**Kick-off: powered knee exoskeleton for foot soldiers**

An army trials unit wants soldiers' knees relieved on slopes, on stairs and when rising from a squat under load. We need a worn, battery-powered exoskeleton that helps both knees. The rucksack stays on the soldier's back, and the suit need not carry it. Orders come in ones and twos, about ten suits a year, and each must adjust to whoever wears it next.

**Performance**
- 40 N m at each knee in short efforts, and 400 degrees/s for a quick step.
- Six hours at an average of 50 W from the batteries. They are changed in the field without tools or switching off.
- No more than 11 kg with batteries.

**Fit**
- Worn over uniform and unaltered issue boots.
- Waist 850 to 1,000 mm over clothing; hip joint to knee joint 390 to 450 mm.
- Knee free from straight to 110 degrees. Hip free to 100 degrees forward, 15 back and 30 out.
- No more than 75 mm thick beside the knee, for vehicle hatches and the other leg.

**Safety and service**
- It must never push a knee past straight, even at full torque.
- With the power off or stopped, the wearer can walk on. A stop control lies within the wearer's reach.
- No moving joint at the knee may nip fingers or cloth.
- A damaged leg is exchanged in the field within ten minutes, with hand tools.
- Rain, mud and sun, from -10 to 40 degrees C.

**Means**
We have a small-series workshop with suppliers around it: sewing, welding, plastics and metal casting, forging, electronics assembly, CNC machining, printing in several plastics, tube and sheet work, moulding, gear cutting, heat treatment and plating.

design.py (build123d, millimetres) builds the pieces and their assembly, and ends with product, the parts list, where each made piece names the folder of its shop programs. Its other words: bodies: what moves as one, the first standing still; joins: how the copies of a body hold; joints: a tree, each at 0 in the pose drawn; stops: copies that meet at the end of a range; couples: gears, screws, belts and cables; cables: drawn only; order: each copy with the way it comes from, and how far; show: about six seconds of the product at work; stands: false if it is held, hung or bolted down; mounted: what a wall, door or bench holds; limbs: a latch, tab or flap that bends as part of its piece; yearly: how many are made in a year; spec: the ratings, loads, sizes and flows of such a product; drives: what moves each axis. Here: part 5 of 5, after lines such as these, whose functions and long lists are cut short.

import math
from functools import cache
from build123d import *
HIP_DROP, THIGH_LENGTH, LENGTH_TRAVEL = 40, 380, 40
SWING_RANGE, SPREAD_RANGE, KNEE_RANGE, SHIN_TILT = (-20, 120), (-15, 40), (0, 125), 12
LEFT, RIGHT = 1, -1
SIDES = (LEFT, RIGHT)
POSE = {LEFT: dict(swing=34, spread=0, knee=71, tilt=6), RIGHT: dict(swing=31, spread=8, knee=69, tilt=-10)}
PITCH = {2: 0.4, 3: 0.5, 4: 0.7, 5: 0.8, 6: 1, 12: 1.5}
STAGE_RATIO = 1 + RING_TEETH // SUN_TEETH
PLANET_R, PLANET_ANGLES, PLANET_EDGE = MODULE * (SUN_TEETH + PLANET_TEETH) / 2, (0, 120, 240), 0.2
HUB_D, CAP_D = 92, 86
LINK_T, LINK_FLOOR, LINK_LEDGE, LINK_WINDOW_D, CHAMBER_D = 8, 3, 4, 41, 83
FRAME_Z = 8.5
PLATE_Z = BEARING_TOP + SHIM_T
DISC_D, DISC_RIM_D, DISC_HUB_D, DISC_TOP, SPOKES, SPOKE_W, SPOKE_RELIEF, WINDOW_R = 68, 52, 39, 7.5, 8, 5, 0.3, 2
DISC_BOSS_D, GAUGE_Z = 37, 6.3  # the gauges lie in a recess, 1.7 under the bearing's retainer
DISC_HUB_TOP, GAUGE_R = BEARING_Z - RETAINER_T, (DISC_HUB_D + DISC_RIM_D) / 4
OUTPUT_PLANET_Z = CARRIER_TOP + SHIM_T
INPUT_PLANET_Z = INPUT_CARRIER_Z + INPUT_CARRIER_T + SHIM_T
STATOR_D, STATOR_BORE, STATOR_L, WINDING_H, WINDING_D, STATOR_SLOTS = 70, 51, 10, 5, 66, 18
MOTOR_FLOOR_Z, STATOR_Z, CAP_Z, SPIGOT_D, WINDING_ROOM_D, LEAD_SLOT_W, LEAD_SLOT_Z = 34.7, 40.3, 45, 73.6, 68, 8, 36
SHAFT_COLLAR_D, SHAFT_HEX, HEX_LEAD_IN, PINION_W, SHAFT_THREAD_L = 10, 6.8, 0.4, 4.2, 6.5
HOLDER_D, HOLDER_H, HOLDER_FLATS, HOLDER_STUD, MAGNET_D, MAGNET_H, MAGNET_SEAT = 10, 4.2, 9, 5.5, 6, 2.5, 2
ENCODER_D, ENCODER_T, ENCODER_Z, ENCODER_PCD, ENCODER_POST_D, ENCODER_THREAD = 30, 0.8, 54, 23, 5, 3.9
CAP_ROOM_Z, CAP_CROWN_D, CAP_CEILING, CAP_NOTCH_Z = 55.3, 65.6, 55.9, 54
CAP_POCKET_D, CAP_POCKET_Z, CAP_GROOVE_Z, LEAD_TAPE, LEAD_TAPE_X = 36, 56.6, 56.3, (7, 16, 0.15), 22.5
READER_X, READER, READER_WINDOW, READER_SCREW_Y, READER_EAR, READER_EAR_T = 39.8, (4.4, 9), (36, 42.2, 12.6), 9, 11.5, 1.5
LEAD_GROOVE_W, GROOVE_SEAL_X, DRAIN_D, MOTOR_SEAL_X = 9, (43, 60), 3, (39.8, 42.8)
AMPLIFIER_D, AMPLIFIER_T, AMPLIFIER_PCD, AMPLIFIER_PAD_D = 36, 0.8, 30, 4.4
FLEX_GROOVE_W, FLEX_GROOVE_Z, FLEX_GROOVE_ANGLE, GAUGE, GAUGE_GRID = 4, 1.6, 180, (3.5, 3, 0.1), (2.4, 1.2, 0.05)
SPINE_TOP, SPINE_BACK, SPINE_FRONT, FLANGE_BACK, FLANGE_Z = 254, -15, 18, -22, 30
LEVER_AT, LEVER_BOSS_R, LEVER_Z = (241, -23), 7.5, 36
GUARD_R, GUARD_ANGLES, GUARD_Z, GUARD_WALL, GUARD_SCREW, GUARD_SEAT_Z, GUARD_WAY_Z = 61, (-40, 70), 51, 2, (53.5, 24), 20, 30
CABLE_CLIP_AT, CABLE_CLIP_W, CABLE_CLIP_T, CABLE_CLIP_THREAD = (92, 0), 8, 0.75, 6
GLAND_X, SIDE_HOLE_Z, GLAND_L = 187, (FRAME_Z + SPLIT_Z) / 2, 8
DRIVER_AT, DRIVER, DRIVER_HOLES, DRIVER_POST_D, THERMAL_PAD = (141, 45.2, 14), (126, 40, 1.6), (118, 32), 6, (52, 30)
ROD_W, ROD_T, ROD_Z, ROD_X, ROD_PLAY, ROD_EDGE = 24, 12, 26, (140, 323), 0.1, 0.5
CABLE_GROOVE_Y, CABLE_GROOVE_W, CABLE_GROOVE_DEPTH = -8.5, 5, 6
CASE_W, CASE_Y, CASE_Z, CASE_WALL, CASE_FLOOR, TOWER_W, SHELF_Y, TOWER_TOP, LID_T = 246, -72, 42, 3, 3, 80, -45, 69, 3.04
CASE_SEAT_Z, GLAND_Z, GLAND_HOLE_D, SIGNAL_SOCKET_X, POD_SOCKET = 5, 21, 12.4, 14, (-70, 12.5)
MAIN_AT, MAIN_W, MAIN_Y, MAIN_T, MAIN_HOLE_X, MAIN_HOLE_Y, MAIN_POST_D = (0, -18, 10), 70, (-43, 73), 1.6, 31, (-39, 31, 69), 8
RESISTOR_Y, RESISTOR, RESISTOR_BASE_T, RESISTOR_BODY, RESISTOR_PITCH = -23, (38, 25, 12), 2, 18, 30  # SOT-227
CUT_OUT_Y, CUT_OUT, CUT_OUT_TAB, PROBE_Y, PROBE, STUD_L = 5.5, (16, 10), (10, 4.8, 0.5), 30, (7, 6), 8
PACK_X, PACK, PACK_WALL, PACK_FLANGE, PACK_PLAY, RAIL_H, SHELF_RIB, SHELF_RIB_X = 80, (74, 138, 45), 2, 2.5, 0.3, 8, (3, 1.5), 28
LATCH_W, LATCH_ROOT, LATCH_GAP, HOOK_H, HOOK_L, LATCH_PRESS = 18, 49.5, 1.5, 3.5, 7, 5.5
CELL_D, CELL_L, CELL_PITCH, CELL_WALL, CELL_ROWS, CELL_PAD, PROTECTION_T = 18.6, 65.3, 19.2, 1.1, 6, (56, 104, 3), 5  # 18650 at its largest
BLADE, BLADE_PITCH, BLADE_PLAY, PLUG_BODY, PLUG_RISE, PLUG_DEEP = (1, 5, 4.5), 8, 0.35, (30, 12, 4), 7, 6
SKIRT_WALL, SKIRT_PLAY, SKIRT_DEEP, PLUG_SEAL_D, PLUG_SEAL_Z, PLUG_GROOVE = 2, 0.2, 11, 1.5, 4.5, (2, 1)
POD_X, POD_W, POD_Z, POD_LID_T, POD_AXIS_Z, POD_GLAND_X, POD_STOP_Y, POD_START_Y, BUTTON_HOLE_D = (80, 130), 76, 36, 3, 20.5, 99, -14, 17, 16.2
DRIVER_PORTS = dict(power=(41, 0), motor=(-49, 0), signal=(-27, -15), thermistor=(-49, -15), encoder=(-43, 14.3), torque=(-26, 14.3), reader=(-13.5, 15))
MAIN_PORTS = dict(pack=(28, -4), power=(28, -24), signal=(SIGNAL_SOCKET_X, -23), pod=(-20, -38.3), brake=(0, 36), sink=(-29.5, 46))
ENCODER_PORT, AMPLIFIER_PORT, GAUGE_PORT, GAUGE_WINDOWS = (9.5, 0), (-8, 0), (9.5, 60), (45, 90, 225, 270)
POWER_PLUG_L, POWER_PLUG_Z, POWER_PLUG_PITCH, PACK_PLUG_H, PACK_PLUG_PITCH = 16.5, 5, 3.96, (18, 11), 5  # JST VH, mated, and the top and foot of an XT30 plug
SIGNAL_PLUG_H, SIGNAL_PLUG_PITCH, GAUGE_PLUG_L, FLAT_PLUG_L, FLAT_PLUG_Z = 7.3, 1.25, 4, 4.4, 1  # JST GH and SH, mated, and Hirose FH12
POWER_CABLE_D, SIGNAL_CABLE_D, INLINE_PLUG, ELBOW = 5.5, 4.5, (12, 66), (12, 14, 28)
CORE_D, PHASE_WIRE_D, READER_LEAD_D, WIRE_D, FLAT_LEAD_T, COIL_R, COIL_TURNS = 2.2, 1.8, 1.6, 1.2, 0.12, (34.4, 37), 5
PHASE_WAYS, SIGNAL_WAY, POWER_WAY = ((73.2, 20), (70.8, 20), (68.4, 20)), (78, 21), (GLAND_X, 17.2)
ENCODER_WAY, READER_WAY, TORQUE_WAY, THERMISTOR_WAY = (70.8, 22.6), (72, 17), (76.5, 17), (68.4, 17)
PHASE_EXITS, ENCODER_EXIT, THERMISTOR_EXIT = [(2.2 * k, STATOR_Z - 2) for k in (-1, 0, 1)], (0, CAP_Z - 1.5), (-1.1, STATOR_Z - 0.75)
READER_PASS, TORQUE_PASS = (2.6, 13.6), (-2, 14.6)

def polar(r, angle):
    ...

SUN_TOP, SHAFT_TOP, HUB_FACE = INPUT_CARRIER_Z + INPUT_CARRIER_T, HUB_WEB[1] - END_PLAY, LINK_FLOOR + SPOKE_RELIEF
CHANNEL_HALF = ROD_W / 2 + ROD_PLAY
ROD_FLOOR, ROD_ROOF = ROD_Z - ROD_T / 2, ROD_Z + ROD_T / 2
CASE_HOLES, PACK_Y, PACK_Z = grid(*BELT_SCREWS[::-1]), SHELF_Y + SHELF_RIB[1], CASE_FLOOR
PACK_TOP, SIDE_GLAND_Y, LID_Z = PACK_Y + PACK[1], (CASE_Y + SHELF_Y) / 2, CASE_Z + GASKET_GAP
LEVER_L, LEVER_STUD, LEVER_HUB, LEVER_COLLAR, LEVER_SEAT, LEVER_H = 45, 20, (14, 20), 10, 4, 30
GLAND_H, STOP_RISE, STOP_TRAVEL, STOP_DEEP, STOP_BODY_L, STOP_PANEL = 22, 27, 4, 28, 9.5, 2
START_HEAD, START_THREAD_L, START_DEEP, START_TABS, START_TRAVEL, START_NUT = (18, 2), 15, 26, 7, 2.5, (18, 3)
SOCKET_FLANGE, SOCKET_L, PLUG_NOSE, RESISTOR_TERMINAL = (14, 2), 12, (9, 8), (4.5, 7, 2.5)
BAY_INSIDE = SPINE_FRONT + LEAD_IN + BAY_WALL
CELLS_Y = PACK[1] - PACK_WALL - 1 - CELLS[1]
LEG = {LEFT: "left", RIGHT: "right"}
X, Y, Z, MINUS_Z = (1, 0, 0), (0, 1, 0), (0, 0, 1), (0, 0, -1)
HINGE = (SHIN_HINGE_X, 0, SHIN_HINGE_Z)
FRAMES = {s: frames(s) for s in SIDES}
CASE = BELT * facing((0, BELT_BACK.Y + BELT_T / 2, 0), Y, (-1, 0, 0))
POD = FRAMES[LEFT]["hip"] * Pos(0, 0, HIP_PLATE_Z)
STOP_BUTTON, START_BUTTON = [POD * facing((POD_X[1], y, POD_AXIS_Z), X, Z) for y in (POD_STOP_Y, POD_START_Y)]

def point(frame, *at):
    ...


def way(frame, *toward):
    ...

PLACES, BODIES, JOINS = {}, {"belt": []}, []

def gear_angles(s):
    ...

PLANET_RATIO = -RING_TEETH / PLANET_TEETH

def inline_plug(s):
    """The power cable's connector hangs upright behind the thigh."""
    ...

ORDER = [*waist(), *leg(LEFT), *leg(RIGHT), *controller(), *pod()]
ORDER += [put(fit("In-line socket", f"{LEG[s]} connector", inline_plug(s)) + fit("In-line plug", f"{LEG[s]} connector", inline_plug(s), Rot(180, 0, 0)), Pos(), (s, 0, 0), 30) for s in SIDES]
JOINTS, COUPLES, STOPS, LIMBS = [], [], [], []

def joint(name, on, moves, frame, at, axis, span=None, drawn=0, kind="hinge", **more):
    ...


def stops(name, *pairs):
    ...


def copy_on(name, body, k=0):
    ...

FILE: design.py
# A hip can only swing fully inward while the other leg stands aside.
for number, s in enumerate(SIDES, 1):
    n, other, f, pose, origin, knee_axis = LEG[s], LEG[-s], FRAMES[s], POSE[s], (0, 0, 0), (0, 0, s)
    thigh, link, middle, yoke, rod = [f"{n} {body}" for body in ("thigh", "shin link", "input carrier", "yoke", "rod")]
    joint(f"{n} hip swing", "belt", yoke, f["hip"], origin, (0, 0, -s), SWING_RANGE, pose["swing"], holds_by="load")
    joint(f"{n} hip spread", yoke, rod, f["lug"], origin, Y, SPREAD_RANGE, pose["spread"], holds_by="load", after={f"{other} hip spread": 25})
    joint(f"{n} lever", thigh, f"{n} lever", f["thigh"], (LEVER_AT[0], s * LEVER_AT[1], LEVER_Z), Z, (0, 11 * 360), kind="screw", pitch=PITCH[5], comes_out=True)
    joint(f"{n} thigh length", rod, thigh, f["thigh"], (SPINE_TOP, 0, ROD_Z), (-1, 0, 0), (-LENGTH_TRAVEL, LENGTH_TRAVEL), kind="slide", holds_by=[f"Clamp jaw-{number}", f"Rod {n}-1"], after={f"{n} lever": 180})
    joint(f"{n} knee", thigh, link, f["thigh"], origin, knee_axis, KNEE_RANGE, pose["knee"])
    joint(f"{n} shin alignment", link, f"{n} shin", f["link"], HINGE, Y, (-SHIN_TILT, SHIN_TILT), pose["tilt"], holds_by="load")
    joint(f"{n} connector", thigh, f"{n} connector", inline_plug(s), origin, Z, slack=True)  # it hangs free in the power cable
    joint(middle, thigh, middle, f["thigh"], origin, knee_axis)
    joint(f"{n} rotor", thigh, f"{n} rotor", f["thigh"], origin, knee_axis)
    stages = (("output", link, f"{n} knee", OUTPUT_PLANET_Z, middle, "Output sun"), ("input", middle, middle, INPUT_PLANET_Z, f"{n} rotor", "Rotor shaft"))
    for (stage, carrier, turning, z, sun, sun_piece), turned_to in zip(stages, gear_angles(s)):
        for k, angle in enumerate(PLANET_ANGLES, 1):
            wheel = f"{n} {stage} planet {k}"
            joint(wheel, carrier, wheel, f["thigh"], (*polar(PLANET_R, turned_to + angle), z), knee_axis)
            COUPLES.append({"follows": wheel, "drive": turning, "ratio": PLANET_RATIO, "between": [BODIES[wheel][0], f"Ring gear-{number}"], "planet": True})
        COUPLES.append({"follows": sun, "drive": turning, "ratio": STAGE_RATIO, "between": [copy_on(sun_piece, sun), BODIES[wheel][0]], "planet": True})
    stops(f"{n} hip swing", (f"Hip yoke-{number}", f"Dowel 4x10-{number}"))
    stops(f"{n} hip spread", (f"Hip lug-{number}", f"Hip yoke-{number}"))
    stops(f"{n} thigh length", (f"Rod {n}-1", copy_on("Dowel 4x12", thigh)))
    stops(f"{n} knee", *[(f"Shin link {n}-1", copy_on(pad, thigh)) for pad in ("Straight pad", "Stop pad")])
    stops(f"{n} shin alignment", (f"Shin knuckle {n}-1", f"Shin link {n}-1"))
    x = -s * PACK_X
    LIMBS.append({"name": f"{n} latch", "of": "Controller case-1", "box": [[x - LATCH_W / 2 - 0.5, LATCH_ROOT, -1], [x + LATCH_W / 2 + 0.5, PACK_TOP + 20, CASE_FLOOR + HOOK_H + 0.5]],
                  "at": point(CASE, x, LATCH_ROOT, CASE_FLOOR / 2), "axis": way(CASE, -1, 0, 0), "range": [0, LATCH_PRESS]})
    joint(f"{n} pack", "belt", f"{n} pack", CASE, (x, PACK_Y, PACK_Z), Y, (0, TOWER_TOP - SHELF_Y), kind="slide", comes_out=True, holds_by=["Controller case-1", f"Pack case-{number}"], after={f"{n} latch": LATCH_PRESS})
joint("stop button", "belt", "stop button", STOP_BUTTON, (0, 0, STOP_RISE), MINUS_Z, (0, STOP_TRAVEL), kind="slide", holds_by=["Stop button body-1", "Stop button head-1"])
joint("start button", "belt", "start button", START_BUTTON, (0, 0, START_HEAD[1]), MINUS_Z, (0, START_TRAVEL), kind="slide", holds_by=["Start button body-1", "Start button head-1"])


# ---- Cables
def through(body, frame, *stations):
    return [[body, point(frame, *at), way(frame, *heading)] for at, heading in stations]


def cable(d, finish, *runs):
    return {"d": d, "finish": finish, "through": [station for run in runs for station in run]}


POWER_LOOPS = {LEFT: (((205, -80, -25), (0.6, -0.35, -0.7)), ((202, -102, 44), (-0.65, 0.45, -0.6))),
               RIGHT: (((215, -115, 50), (0.2, -0.9, -0.4)), ((199, -84, 9), (-0.85, 0.5, 0.15)))}  # the slack behind the hip and behind the housing
# The signal cable hangs in an S behind the hip. It is 400 long from its plug to the rod, where the hip's whole range takes 310 and the longest thigh 40 more.
SIGNAL_LOOP = (((115, -90, 42), (1, 0, 0.2)), ((186, -112, 26), (0.6, -0.55, -0.55)), ((200, -165, -28), (0, -0.3, -0.95)))
SIGNAL_BOW = (((393, -58, 34), (0.1, 1, -0.1)), ((373, -21, 27), (-0.8, 0.55, -0.15)))
BACK, FLAT_LEAD = (-1, 0, 0), "#b9772c plastic"
POLES = tuple(zip(SIDES, ("red plastic", "black plastic")))
SIGNAL_CORES = ("yellow plastic", "green plastic", "black plastic", "white plastic")
ELBOW_Y = CASE_Y - SOCKET_FLANGE[1] - ELBOW[1]


def in_case(s, *stations):
    """Stations given for the case's +x half, which serves the right leg."""
    return through("belt", CASE, *[((-s * x, y, z), (-s * u, v, w)) for (x, y, z), (u, v, w) in stations])


def main_port(name, high, dx=0, dy=0):
    x, y = MAIN_PORTS[name]
    return MAIN_AT[0] + abs(x) + dx, MAIN_AT[1] + y + dy, MAIN_AT[2] + MAIN_T + high


def along(s, part, *stations):
    """Stations given for the left thigh."""
    return through(f"{LEG[s]} {part}", FRAMES[s]["thigh"], *[((x, s * y, z), (u, s * v, w)) for (x, y, z), (u, v, w) in stations])


def driver_port(s, name, high, dx=0, dy=0):
    x, y = DRIVER_PORTS[name]
    return DRIVER_AT[0] + x + dx, DRIVER_AT[1] + s * y + dy, DRIVER_AT[2] + DRIVER[2] + high


def wall(passage):
    x, z = passage
    return ((x, CHANNEL_HALF, z), Y), ((x, BAY_INSIDE, z), Y)


def supply_cables(s):
    """From a pack to the main board, and from there to a leg's driver."""
    n, plug, half = LEG[s], inline_plug(s), INLINE_PLUG[1] / 2
    hip_loop, leg_loop = POWER_LOOPS[s]
    sheath, groove, clip = (56, SIDE_GLAND_Y, GLAND_Z), (CABLE_GROOVE_Y, ROD_FLOOR + CABLE_GROOVE_DEPTH / 2), CABLE_CLIP_AT[0]
    stripped = (SIGNAL_WAY[0] + 16, 38, 29)
    cables = [
        cable(POWER_CABLE_D, "black rubber", in_case(s, (sheath, X), *[((CASE_W / 2 + out, SIDE_GLAND_Y, GLAND_Z), X) for out in (0, GLAND_H)], hip_loop),
              through(f"{n} connector", plug, ((0, 0, half + 5), MINUS_Z), ((0, 0, 12), MINUS_Z))),
        cable(POWER_CABLE_D, "black rubber", through(f"{n} connector", plug, ((0, 0, -12), MINUS_Z), ((0, 0, -half), MINUS_Z)),
              along(s, "thigh", leg_loop, *[((GLAND_X, y, SIDE_HOLE_Z), Y) for y in (FLANGE_BACK - GLAND_H, -CHANNEL_HALF)], *wall(POWER_WAY))),
        cable(SIGNAL_CABLE_D, "black rubber",
              in_case(s, *[((SIGNAL_SOCKET_X + out, ELBOW_Y, GLAND_Z), X) for out in (ELBOW[0], ELBOW[2])], *SIGNAL_LOOP),
              along(s, "rod", *SIGNAL_BOW, ((ROD_X[1] + 12, *groove), BACK), ((ROD_X[0], *groove), BACK)),
              along(s, "thigh", *[((clip + end * CABLE_CLIP_W / 2, *groove), BACK) for end in (1, -1)], *wall(SIGNAL_WAY), (stripped, X)))]
    for k, finish in enumerate(SIGNAL_CORES):
        shift = (k - 1.5) * SIGNAL_PLUG_PITCH
        x, y, z = main_port("signal", SIGNAL_PLUG_H, s * shift)
        cables += [cable(WIRE_D, finish, in_case(s, ((x, CASE_Y + SOCKET_L, GLAND_Z), Y), ((x, y - 6, z + 6), Y), ((x, y, z), MINUS_Z)))]
        x, y, z = driver_port(s, "signal", SIGNAL_PLUG_H, shift)
        cables += [cable(WIRE_D, finish, along(s, "thigh", (stripped, X), ((x - 6, y, z + 6), X), ((x, y, z), MINUS_Z)))]
    for pole, finish in POLES:
        pack, z, side = CASE * Pos(-s * PACK_X, PACK_Y, PACK_Z), GLAND_Z - PACK_Z, pole * CORE_D / 2
        blade = PACK_X - s * pole * BLADE_PITCH  # both packs are alike, with plus toward the case's +x: the outer blade of the right bay, and the inner one of the left
        x, y, high = driver_port(s, "power", POWER_PLUG_Z, POWER_PLUG_L, -s * pole * POWER_PLUG_PITCH / 2)
        cables += [cable(CORE_D, finish, through(f"{n} pack", pack, *[((pole * BLADE_PITCH, end, z), Y) for end in (SKIRT_DEEP, CELLS_Y - PROTECTION_T)])),
                   cable(CORE_D, finish, in_case(s, ((blade, SHELF_Y - PLUG_DEEP, GLAND_Z), (0, -0.6, 0.8)), ((blade - 6, -57 - side, 33), BACK), ((36, -56 - side, 38.5), BACK),
                                                 ((20 - side, -42, 39), Y), *[(main_port("pack", h, 0, pole * PACK_PLUG_PITCH / 2), MINUS_Z) for h in PACK_PLUG_H])),
                   cable(CORE_D, finish, in_case(s, (main_port("power", POWER_PLUG_L, 0, pole * POWER_PLUG_PITCH / 2), Z), ((31 + side, -50 + side, 35), (0.6, -0.8, 0)),
                                                 ((sheath[0], sheath[1] + side, sheath[2]), X))),
                   cable(CORE_D, finish, along(s, "thigh", ((POWER_WAY[0] - side, BAY_INSIDE, POWER_WAY[1]), Y), ((x - 2, 29 + side, high + 1), X), ((x + 10, 37 + side, high + 1), Y), ((x, y, high), BACK)))]
    return cables

def knee_cables(s):
    """From the motor and the knee's sensors to the driver."""
    n, at, link = LEG[s], FRAMES[s]["thigh"], FRAMES[s]["link"]
    thigh, out, channel = f"{n} thigh", f"{n} shin link", GUARD_R + 2

    def sealed(span, passage):
        return through(thigh, at, *[((x, *passage), X) for x in span])

    def plugged(name):
        x, y, z = driver_port(s, name, SIGNAL_PLUG_H)
        return ((x - 6, y, z + 6), X), ((x, y, z), MINUS_Z)

    def slid_in(name):
        x, y, z = driver_port(s, name, FLAT_PLUG_Z, -FLAT_PLUG_L)
        return ((x - 14, y, z + 14), X), ((x - 7, y, z + 7), MINUS_Z), ((x - 3, y, z), X), ((x, y, z), X)

    # The amplifier's flat lead lies round the torque disc like a clock spring, 0.5 clear on each edge. A whole stroke of the knee changes its radius by 7 %.
    start, sweep, middle = FLEX_GROOVE_ANGLE + POSE[s]["knee"], 360 * (COIL_TURNS + 1) - FLEX_GROOVE_ANGLE - POSE[s]["knee"], (LINK_LEDGE + FRAME_Z) / 2
    coil = [along(s, "shin link" if a < sweep / 2 else "thigh", ((*polar(COIL_R[0] + (COIL_R[1] - COIL_R[0]) * a / sweep, start + a), middle), (*polar(1, start + a + 90), 0))) for a in range(10, int(sweep) - 5, 45)]
    groove, ceiling = FLEX_GROOVE_Z + 0.7, (CAP_CEILING + CAP_GROOVE_Z) / 2
    cables = [
        cable(FLAT_LEAD_T, FLAT_LEAD, through(out, link, ((AMPLIFIER_PORT[0] - FLAT_PLUG_L, 0, LINK_FLOOR - AMPLIFIER_T - FLAT_PLUG_Z), BACK), ((-LINK_WINDOW_D / 2, 0, groove), BACK),
                                              ((0.5 - DISC_D / 2, 0, groove), BACK), ((-COIL_R[0] - 0.5, 0, LINK_LEDGE), Z)), *coil,
              through(thigh, at, ((COIL_R[1], TORQUE_PASS[0], FRAME_Z + 1), Z), ((COIL_R[1], TORQUE_PASS[0], TORQUE_PASS[1] - 1), Z), ((COIL_R[1] + 1, *TORQUE_PASS), X)), sealed(GROOVE_SEAL_X, TORQUE_PASS),
              along(s, "thigh", *wall(TORQUE_WAY), ((82, 28, 29), (1, 0.4, 0.4)), *slid_in("torque"))),
        cable(FLAT_LEAD_T, FLAT_LEAD,
              through(thigh, at, ((ENCODER_PORT[0] + FLAT_PLUG_L, 0, ENCODER_Z + FLAT_PLUG_Z), X), ((LEAD_TAPE_X - LEAD_TAPE[0] / 2 - 1, 0, ceiling), X), ((WINDING_D / 2 - 2.5, 0, ceiling), X),
                      ((WINDING_D / 2 + 0.5, 0, CAP_NOTCH_Z), (0.6, 0, -1)), ((SPIGOT_D / 2 + 0.5, 0, CAP_Z + 2), MINUS_Z)), sealed(MOTOR_SEAL_X, ENCODER_EXIT),
              along(s, "thigh", ((GUARD_R - 4, 0, GUARD_WAY_Z + 3), MINUS_Z), ((channel, 2, 26), X), *wall(ENCODER_WAY), *slid_in("encoder"))),
        cable(READER_LEAD_D, "grey rubber", sealed((READER_X + READER[0] / 2, GROOVE_SEAL_X[1]), READER_PASS), along(s, "thigh", *wall(READER_WAY), ((82, 34, 28), (1, 0.4, 0.3)), *plugged("reader"))),
        cable(WIRE_D, "white plastic", sealed((WINDING_D / 2, MOTOR_SEAL_X[1]), THERMISTOR_EXIT),
              along(s, "thigh", ((HUB_D / 2 + 5, -5, GUARD_WAY_Z), MINUS_Z), ((channel - 2, -4, PLATE_Z + 2), X), *wall(THERMISTOR_WAY), ((72, 30, 26), (0.6, 0.5, 0.6)), *plugged("thermistor")))]
    for k, finish in enumerate(("blue plastic", "yellow plastic", "red plastic")):  # the three phases
        (y, z), port = PHASE_EXITS[k], driver_port(s, "motor", POWER_PLUG_Z, -POWER_PLUG_L, (k - 1) * POWER_PLUG_PITCH)
        cables.append(cable(PHASE_WIRE_D, finish, along(s, "thigh", ((WINDING_D / 2, y, z), X), ((HUB_D / 2 - 1, y, z), X), ((HUB_D / 2 + 6, y, GUARD_WAY_Z), MINUS_Z), ((channel - 2, y, 22.5), X),
                                                        *wall(PHASE_WAYS[k]), ((PHASE_WAYS[k][0] - 4, port[1] - 8, port[2]), Y), (port, X))))
    rim, low, socket = (AMPLIFIER_D + LINK_WINDOW_D) / 4, LINK_FLOOR - AMPLIFIER_T - 1.5, -GAUGE_PORT[1]
    for k, a in enumerate(GAUGE_WINDOWS):  # each gauge's twin wire goes down through a window, round the amplifier's rim and into its plug
        turn, far = (-1) ** k, (socket - a + 180) % 360 - 180
        way_round = math.copysign(1, far)
        cables.append(cable(0.4, "copper", through(out, link, ((*polar(GAUGE_R, a - turn * 19), GAUGE_Z + 0.35), (*polar(turn, a + 90), 0)), ((*polar(GAUGE_R, a - turn * 11), GAUGE_Z - 1.2), MINUS_Z),
                                                   ((*polar(DISC_HUB_D / 2 + 0.5, a), LINK_FLOOR), MINUS_Z),
                                                   *[((*polar(rim, a + way_round * b), low), (*polar(way_round, a + way_round * b + 90), 0)) for b in range(10, int(abs(far)) - 10, 30)],
                                                   ((*polar(GAUGE_PORT[0] + GAUGE_PLUG_L, socket), low), (*polar(-1, socket), 0)))))
    return cables


def control_cables():
    """The pod's cable with its cores at both ends, the brake resistor's loop through the cut-out, and the leads of the heat sink's thermistor."""
    (x, z), gland = (abs(POD_SOCKET[0]), POD_SOCKET[1]), (POD_GLAND_X, GLAND_L - POD_W / 2, POD_AXIS_Z)
    stop_x, start_x = POD_X[1] - STOP_DEEP - 6, POD_X[1] - START_DEEP - START_TABS
    tabs = [*[(stop_x, POD_STOP_Y + 6.65, POD_AXIS_Z + s * 4.4) for s in SIDES], *[(start_x, POD_START_Y + 4 * k, POD_AXIS_Z) for k in (-1, 0, 1)]]
    cables = [cable(SIGNAL_CABLE_D, "black rubber", in_case(LEFT, *[((x + out, ELBOW_Y, z), X) for out in (ELBOW[0], ELBOW[2])], ((160, -55, -8), (0.6, 0.6, -0.5))),
                    through("belt", POD, ((POD_GLAND_X, -POD_W / 2 - GLAND_H, POD_AXIS_Z), Y), (gland, Y)))]
    for k, (tab, finish) in enumerate(zip(tabs, ("red plastic", *SIGNAL_CORES))):
        shift = (k - 2) * SIGNAL_PLUG_PITCH
        u, v, w = main_port("pod", SIGNAL_PLUG_H, shift)
        cables += [cable(WIRE_D, finish, in_case(LEFT, ((x + shift, CASE_Y + SOCKET_L, z), Y), ((x - 10, -53 + shift / 2, z), BACK), ((u + 12, v + 1, w + 5), (-1, 0, 0.5)), ((u, v, w), MINUS_Z))),
                   cable(WIRE_D, finish, through("belt", POD, (gland, Y), ((tab[0] - 6, tab[1] - 6, tab[2]), Y), (tab, X)))]
    (u, v, w), down = main_port("brake", POWER_PLUG_L, POWER_PLUG_PITCH / 2), (0, -1, 0)
    plug, tab = (((u, v, w), Z), ((u + 8, v + 2, w + 8), X)), (3 + CUT_OUT_TAB[0], CUT_OUT_Y, LID_Z - CUT_OUT[1] - CUT_OUT_TAB[2] / 2)
    near, far = [(RESISTOR_TERMINAL[1] / 2, RESISTOR_Y + s * RESISTOR_TERMINAL[0], LID_Z - RESISTOR[2] + 1) for s in SIDES]
    cables += [cable(CORE_D, "red plastic", in_case(LEFT, *plug, ((21, 13, 34.5), down), (tab, BACK))),
               cable(CORE_D, "white plastic", in_case(RIGHT, (tab, X), ((20.5, -3, 32.5), down), (near, BACK))),
               cable(CORE_D, "white plastic", in_case(RIGHT, *plug, ((26, 4, 35), down), ((19, -20, 33), (-0.5, -0.85, 0)), (far, BACK)))]
    for s in SIDES:
        u, v, w = main_port("sink", SIGNAL_PLUG_H, 0, s * SIGNAL_PLUG_PITCH / 2)
        y, z = PROBE_Y + s * SIGNAL_PLUG_PITCH / 2, LID_Z - PROBE[1]
        cables.append(cable(WIRE_D, "white plastic", in_case(LEFT, ((0, y, z), MINUS_Z), ((7, y, z - 7), X), ((u - 7, v, w + 8), X), ((u, v, w), MINUS_Z))))
    return cables


# Rails: each pack gives 43.2 V, 14 A peak through its 15 A fuse and its MOSFETs to the main board; one pack is on at a time, the fuller one, and the other's body diodes bridge a swap.
#   The bus switch, a 100 V MOSFET that ramps up in 50 ms, feeds both legs' 43.2 V, 7 A peak each, through a 10 A fuse for each.
#   Braking: current flows back into the pack that is on, 5 A or 215 W. What a full or cold pack refuses lifts the bus to 52 V, where the chopper switches on the brake resistor: 480 W.
#   Chopper: 5 V, 5 mA from a regulator of its own on the bus, so that it also clamps what the knees give while the unit is off or flat.
#   The resistor's finned heat sink has a thermistor, by which the controller fades the braking out from 55 deg C, and an 80 deg C cut-out in series with the resistor.
#   The controller reads the chopper's drain, and opens the bus switch if the MOSFET has failed short or the cut-out is open.
#   Main board: 5 V, 0.1 A from its step-down converter for the stop loop, the enable line and the lamp; 3.3 V, 0.1 A for controller, CAN and trunk sensor.
#   Driver board: a DC link of two hybrid polymer cans and six ceramics for 3 A of ripple, 6 A peak; 12 V, 0.1 A for the gates; 5 V, 0.25 A for the output encoder and for 3.3 V, 0.15 A to controller, CAN, thigh sensor, rotor encoder and amplifier.
# Each leg: power cable (2 x 1 mm2, in-line connector) and signal cable (CAN pair, ground, enable; elbow plug) from the main board to the driver board.
#   Motor: three phase wires from the driver's six MOSFETs, 14 A peak (10 A r.m.s.); twin wire of its thermistor, by which the driver cuts the torque back from 70 deg C.
#   Rotor encoder: 8-way flat cable, SPI. Output encoder: round lead, SPI.
#   Torque: four gauges plugged into the amplifier board as a bridge, and its 6-way flat lead to the driver's converter input. There is no holding brake and no fan.
# Pod: one cable of five cores. The stop button breaks the enable line, which opens the bus switch and all twelve MOSFETs, so that the knees go free; so does either controller.
#   The start button switches on, arms after a stop, steps the assistance, and, held, switches off. Its ring shows state, charge and faults.
CABLES = [*[lead for s in SIDES for lead in (*supply_cables(s), *knee_cables(s))], *control_cables()]


def stride(left, right, seconds):
    names = dict(swing="hip swing", spread="hip spread", knee="knee", tilt="shin alignment")
    return {"move": {f"{LEG[s]} {names[k]}": v - POSE[s][k] for s, angles in zip(SIDES, (left, right)) for k, v in zip(names, angles)}, "seconds": seconds}


STAND, STRIKE, PUSH_OFF, SWING_THROUGH, SQUAT = (0, 2, 4, 0), (28, 2, 8, 0), (-14, 2, 35, 2), (22, 3, 65, -2), (74, 14, 110, -6)


def bought(name, material, finish, grams, **more):
    return {"bought": name, "material": material, "finish": finish, "grams": grams, **more}


def thread(male, d, pitch, z0, z1):
    return {"threads": [{"male": male, "d": d, "pitch": pitch, "from": [0, 0, z0], "to": [0, 0, z1]}]}


def handed(name):
    return [f"{name} {side}" for side in LEG.values()]


MADE = [
    ("aluminium 7075-T6", "black anodised", [*handed("Thigh frame"), *handed("Spine cover"), *handed("Shin link"), *handed("Shin knuckle"), *handed("Rod"), "Hip plate", "Hip yoke", "Clamp jaw", "Cuff bracket", "Cuff bar", "Stop block"]),
    ("aluminium 7075-T6", "aluminium", ["Output carrier", "Torque disc"]),
    ("aluminium 6061-T6", "black anodised", ["Gear housing", "Motor housing", "Knee cap", "Backing plate"]),
    ("aluminium 5052-H32", "black anodised", ["Shin band", "Controller lid"]),
    ("aluminium 6061-T6", "aluminium", ["Rotor hub"]),
    ("aluminium 6063-T6", "black anodised", ["Heat sink"]),
    ("case-hardening steel 16MnCr5", "ground steel", ["Output planet", "Input planet", "Output sun", "Rotor shaft"]),
    ("alloy steel 42CrMo4", "blackened steel", ["Ring gear", "Input carrier"]),
    ("alloy steel 42CrMo4", "bright steel", ["Planet pin"]),
    ("alloy steel 42CrMo4", "nickel", ["Hip lug"]),
    ("spring steel", "bright steel", ["Thrust washer"]),
    ("stainless steel 420", "stainless steel", ["Spread pin", "Shin pin", "Swing pin", "Straight pad"]),
    ("stainless steel 303", "stainless steel", ["Band nut", "Magnet holder", "Nut plate"]),
    ("stainless steel 304", "stainless steel", ["Bearing retainer", "Inner shim", "Outer shim"]),
    ("ASA", "black plastic", [*handed("Thigh cover"), *handed("Guard"), "Sensor cover", "Controller case", "Pod case", "Pod lid", "Pack case", "Pack lid"]),
    ("cast polyurethane", "black plastic", handed("Shin shell")),
    ("ABS", "glossy black plastic", ["Cuff shell", "Band plate"]),
    ("rubber NBR", "black rubber", ["Stop pad"]),
    ("foam", "black foam", ["Cover gasket", "Controller gasket", "Pod gasket", "Sensor gasket", "Cuff pad", "Calf wrap", "Belt pad", "Belt liner", "Hip pad", "Cell pad"]),
    ("fabric", "black fabric", [*handed("Thigh band"), *handed("Band webbing"), "Band anchor", "Wrap webbing", "Lower wrap webbing", "Cuff strap", "Upper calf strap", "Lower calf strap"]),
    ("fabric", "#3b4232 fabric", ["Belt"]),
    ("fabric", "#56574f fabric", ["Belt strap"]),
    ("FR4", "green", ["Driver board", "Main board", "Encoder board", "Amplifier board"]),
]
MOTOR, THIN_BEARING = "frameless torque motor 70 x 10, bore 40, 48 V, 7 A, 0.75 N m, 2.1 N m peak, 3500 rpm, with thermistor", "thin section bearing 50.8 x 63.5 x 6.35, four-point, 4 kN"
NEEDLE_BEARING, LEVER = "drawn cup needle bearing HK0608, 6 x 10 x 8", "adjustable clamping lever M5 x 20, lever 45 mm, zinc"
ENCODER, BUTTON = "magnetic encoder ring and reader 83, bore 76, absolute 18 bit, 5 V", "emergency stop button 16 mm, 30 mm head, twist release, 2 NC"
BUCKLE, CONNECTOR = "side-release buckle 38 mm, acetal", "push-pull in-line connector 12 mm, 2 poles, 15 A, IP68"
SEALANT, START = "neutral-cure silicone sealant", "panel push button 16 mm, momentary, flush, IP67, ring lit 5 V"
SIGNAL_PLUG, POD_PLUG = [f"push-pull connector 12 mm, panel socket and elbow plug, {poles} poles, key {key}, IP68" for poles, key in ((4, "A"), (5, "B"))]
COMPOSITE, PACK_PLUG = "mild steel strip with sintered bronze and PTFE lining", "blade battery plug with O-ring, 3 poles, 20 A, IP67 when mated"
PIECES = {
    **{name: {"folder": name.lower().replace(" ", "_"), "material": material, "finish": finish} for material, finish, names in MADE for name in names},
    "Motor stator": bought(MOTOR, "laminated silicon steel", "steel", 89.2),
    "Motor windings": bought(MOTOR, "copper, potted", "copper", 102.9),
    "Motor rotor": bought(MOTOR, "steel ring with neodymium magnets", "nickel", 71.6),
    "Output bearing outer ring": bought(THIN_BEARING, "bearing steel", "ground steel", 17.9),
    "Output bearing inner ring": bought(THIN_BEARING, "bearing steel", "ground steel", 16),
    "Output bearing balls": bought(THIN_BEARING, "steel balls in a brass cage", "brass", 5),
    "Needle bearing cup": bought(NEEDLE_BEARING, "case-hardened sheet steel", "bright steel", 1.16),
    "Needle bearing needles": bought(NEEDLE_BEARING, "bearing steel", "bright steel", 0.95),
    "Rotor bearing outer ring": {"bought": "BEARING 688"},
    "Rotor bearing inner ring": {"bought": "BEARING 688"},
    "Planet bearing outer ring": {"bought": "BEARING 684"},
    "Planet bearing inner ring": {"bought": "BEARING 684"},
    "Planet dowel": bought("hardened dowel pin 6 m6 x 16, steel, ISO 8734", "hardened steel, 60 HRC", "ground steel", 3.55),
    "Ring dowel": {"bought": "ISO2338 3x20"},
    "Dowel 4x12": {"bought": "ISO2338 4x12"},
    "Dowel 4x10": bought("hardened dowel pin 4 m6 x 10, steel, ISO 8734", "hardened steel, 60 HRC", "ground steel", 0.98),
    "Dowel 5x12": bought("hardened dowel pin 5 m6 x 12, steel, ISO 8734", "hardened steel, 60 HRC", "ground steel", 1.83),
    "Swing washer": bought("large or penny washer ISO7093 M6, 18 x 1.6, stainless steel", "stainless steel", "stainless steel", 2.8),
    "Planet shim": bought("shim ring 6 x 12 x 0.3, steel, DIN 988", "spring steel", "bright steel", 0.2),
    "Rotor spacer": bought("shim ring 8 x 10 x 1, steel, ground, for inner rings", "spring steel", "bright steel", 0.2),
    "Thrust ball": {"bought": "BALL 3"},
    "Bush 5": bought("flanged plain bush 5 x 7 x 5, flange 11, plastic, 150 MPa", "filled peek plastic with solid lubricant", "dark grey plastic", 0.22),
    "Bush 6": bought("flanged composite bush 6 x 8 x 7, flange 12", COMPOSITE, "tin-plated steel", 1.62),
    "Shin bush": bought("flanged composite bush 6 x 8 x 8, flange 12", COMPOSITE, "tin-plated steel", 1.79),
    "Bush 12": bought("flanged composite bush 12 x 14 x 7, flange 20", COMPOSITE, "tin-plated steel", 3.4),
    "Belt spacer": bought("spacer 4.3 x 7 x 3, aluminium", "aluminium", "aluminium", 0.2),
    "Gasket spacer": bought("shim ring 3 x 6 x 1, steel, DIN 988", "spring steel", "bright steel", 0.16),
    "Lip seal": bought("face lip seal 83 x 89 x 2, NBR", "rubber NBR", "black rubber", 1.2),
    "Encoder magnet": bought("disc magnet 6 x 2.5, N35H, magnetised across its diameter", "neodymium", "nickel", 0.53),
    "Output encoder ring": bought(ENCODER, "steel with bonded ferrite", "dark grey plastic", 24),
    "Output encoder reader": bought(ENCODER, "potted electronics", "black plastic", 1),
    "Strain gauge": bought("foil strain gauge 350 ohm, 45 degree shear grid, 3.5 x 3 mm", "polyimide foil", "#b9772c plastic", 0.01),
    "Lead tape": bought("polyimide adhesive tape, 7 wide", "polyimide foil", "#b9772c plastic", 0.02),
    "Thermal pad": bought("thermal pad 52 x 30 x 3, 3 W/mK", "silicone", "light blue rubber", 12),
    "Lever stud": bought(LEVER, "mild steel", "blackened steel", 8.8, **thread(True, 5, PITCH[5], 0, -LEVER_STUD)),
    "Lever handle": bought(LEVER, "zinc die casting", "black powder coat", 28),
    "Lock nut M6": {"bought": "ISO7040 M6"},
    "E-clip": {"bought": "DIN6799 4"},
    "Insert M3": {"bought": "INSERT M3x5"},
    "Cable gland": {"bought": "GLAND M12", "finish": "black plastic"},
    "Cable clip": bought("P-clip for 4.5 mm cable, 8 wide, for M3, nylon", "pa6", "black plastic", 0.3),
    "Lead seal": bought(SEALANT, "silicone", "black rubber", 1.9),
    "Power seal": bought(SEALANT, "silicone", "black rubber", 1.6),
    "Groove seal": bought(SEALANT, "silicone", "black rubber", 1.1),
    "Motor seal": bought(SEALANT, "silicone", "black rubber", 0.2),
    "Gland nut": bought("lock nut for cable gland M12 x 1.5, brass", "brass, nickel-plated", "nickel", 2, **thread(False, 12, PITCH[12], 0, 2.8)),
    "In-line socket": bought(CONNECTOR, "brass, chrome-plated", "chrome", 18),
    "In-line plug": bought(CONNECTOR, "brass, chrome-plated", "chrome", 18),
    "Signal socket": bought(SIGNAL_PLUG, "brass, chrome-plated", "black chrome", 8, **thread(True, 12, PITCH[12], 0, -SOCKET_L)),
    "Signal plug": bought(SIGNAL_PLUG, "brass, chrome-plated", "black chrome", 22),
    "Pod socket": bought(POD_PLUG, "brass, chrome-plated", "black chrome", 8, **thread(True, 12, PITCH[12], 0, -SOCKET_L)),
    "Pod plug": bought(POD_PLUG, "brass, chrome-plated", "black chrome", 22),
    "Band slider": bought("ladder lock buckle 25 mm, acetal, grey", "pom", "#96989b plastic", 1.7),
    "Slider 25": bought("tri-glide buckle 25 mm, acetal", "pom", "black plastic", 1.2),
    "Slider 38": bought("tri-glide buckle 38 mm, acetal", "pom", "black plastic", 1.6),
    "Belt slider": bought("tri-glide buckle 38 mm, acetal, brown", "pom", "#6b6048 plastic", 1.6),
    "Belt patch": bought("hook tape, cut to 120 x 68", "fabric", "#3b4232 fabric", 3),
    "Belt lining": bought("loop tape, cut to 190 x 68", "fabric", "#3b4232 fabric", 4.5),
    "Cuff strap tape": bought("hook-and-loop tape 38 mm, mated pair", "fabric", "black fabric", 4),
    "Upper calf strap tape": bought("hook-and-loop tape 25 mm, mated pair", "fabric", "black fabric", 2.3),
    "Lower calf strap tape": bought("hook-and-loop tape 25 mm, mated pair", "fabric", "black fabric", 1.7),
    "Buckle socket": bought(BUCKLE, "pom", "#6b6048 plastic", 6.4),
    "Buckle plug": bought(BUCKLE, "pom", "#6b6048 plastic", 5.6),
    "Stop button body": bought(BUTTON, "pa6", "black plastic", 5, **thread(True, 16, 1, -STOP_BODY_L, -0.5)),
    "Stop button head": bought(BUTTON, "pa6", "red plastic", 6),
    "Stop button nut": bought(BUTTON, "pa6", "grey plastic", 1.5, **thread(False, 16, 1, -STOP_PANEL - 3.9, -STOP_PANEL)),
    "Stop button contacts": bought(BUTTON, "pa6", "grey plastic", 5),
    "Start button body": bought(START, "stainless steel", "black chrome", 12, **thread(True, 16, 1, 0, -START_THREAD_L)),
    "Start button head": bought(START, "stainless steel", "black chrome", 2),
    "Start button nut": bought(START, "brass, nickel-plated", "nickel", 2, **thread(False, 16, 1, 0, START_NUT[1])),
    "Brake resistor": bought("thick film power resistor 5.6 ohm, 200 W on a heat sink, SOT-227, insulated base", "ceramic on a copper base", "black plastic", 30),
    "Thermal cut-out": bought("bimetal disc thermal cut-out on an M4 stud, 80 C, opens when hot, 15 A at 60 V DC", "phenolic with an aluminium cap", "black plastic", 6, **thread(True, 4, PITCH[4], 0, -STUD_L)),
    "Sink thermistor": bought("NTC thermistor 10 k in an M4 stud, with leads", "aluminium", "aluminium", 1.5, **thread(True, 4, PITCH[4], 0, -STUD_L)),
    "Cell block": bought("lithium-ion battery 12S1P 18650, 43.2 V 3.5 Ah, 20 A peak, 5 A charge for 10 s, with protection board and thermistor", "lithium-ion cells", "blue plastic", 625),
    "Pack plug": bought(PACK_PLUG, "pbt with gold-plated brass blades", "black plastic", 8),
    "Pack seal": bought(PACK_PLUG, "rubber EPDM", "black rubber", 0.15),
    "Pack socket": bought("blade battery socket with skirt, 3 poles, 20 A, IP67 when mated", "pbt with gold-plated bronze contacts", "black plastic", 7),
    "Pan screw M2x4": {"bought": "ISO7045 M2x4", "finish": "stainless steel"},
    "Cap screw M3x40": {"bought": "ISO4762 M3x40", "finish": "stainless steel"},
    "Button screw M3x6": {"bought": "ISO7380 M3x6", "finish": "stainless steel"},
    "Button screw M3x8": {"bought": "ISO7380 M3x8", "finish": "stainless steel"},
    "Button screw M3x10": {"bought": "ISO7380 M3x10", "finish": "stainless steel"},
    "Button screw M3x12": {"bought": "ISO7380 M3x12", "finish": "stainless steel"},
    "Button screw M3x20": {"bought": "ISO7380 M3x20", "finish": "stainless steel"},
    "Button screw M4x8": {"bought": "ISO7380 M4x8", "finish": "stainless steel"},
    "Button screw M4x10": {"bought": "ISO7380 M4x10", "finish": "stainless steel"},
    "Button screw M4x12": {"bought": "ISO7380 M4x12", "finish": "stainless steel"},
    "Button screw M4x16": {"bought": "ISO7380 M4x16", "finish": "stainless steel"},
    "Button screw M5x16": {"bought": "ISO7380 M5x16", "finish": "stainless steel"},
    "Button screw M6x10": {"bought": "ISO7380 M6x10", "finish": "stainless steel"},
    "Button screw M6x20": {"bought": "ISO7380 M6x20", "finish": "zinc steel"},
    "Button screw M6x25": {"bought": "ISO7380 M6x25", "finish": "zinc steel"},
    "Sunk screw M3x6": {"bought": "ISO10642 M3x6", "finish": "stainless steel"},
    "Sunk screw M4x8": {"bought": "ISO10642 M4x8", "finish": "stainless steel"},
    "Sunk screw M4x10": {"bought": "ISO10642 M4x10", "finish": "stainless steel"},
    "Sunk screw M4x12": {"bought": "ISO10642 M4x12", "finish": "stainless steel"},
    "Sunk screw M5x12": {"bought": "ISO10642 M5x12", "finish": "stainless steel"},
}
PIECES["Magnet holder"] |= thread(True, 4, PITCH[4], -1.3, -HOLDER_STUD)
PIECES["Rotor shaft"] |= thread(False, 4, PITCH[4], SHAFT_TOP, SHAFT_TOP - SHAFT_THREAD_L)

product = {
    "name": "Field-type powered knee exoskeleton",
    "yearly": 10,
    "pieces": PIECES,
    "bodies": BODIES,
    "joins": JOINS,
    "joints": JOINTS,
    "couples": COUPLES,
    "stops": STOPS,
    "limbs": LIMBS,
    "drives": [{"joint": f"{LEG[s]} knee", "by": [f"Motor stator-{k}", f"Motor rotor-{k}"], "rated": 24, "peak": 48, "speed": 520, "brake": False} for k, s in enumerate(SIDES, 1)],
    "cables": CABLES,
    "order": ORDER,
    "show": [stride(STAND, STAND, 0.9), stride(STRIKE, PUSH_OFF, 0.6), stride(STAND, SWING_THROUGH, 0.5), stride(PUSH_OFF, STRIKE, 0.6), stride(SWING_THROUGH, STAND, 0.5),
             stride(STAND, STAND, 0.5), stride(SQUAT, SQUAT, 1.3), stride(STAND, STAND, 1.2)],
    "stands": False,
    "mounted": ["Belt-1"],
    "spec": {"grams": 9800,
             "volts": 43.2, "watts": 50, "run_hours": 6,
             "loads": [{"joint": f"{LEG[s]} knee", "newton_metres": 40} for s in SIDES]},
}
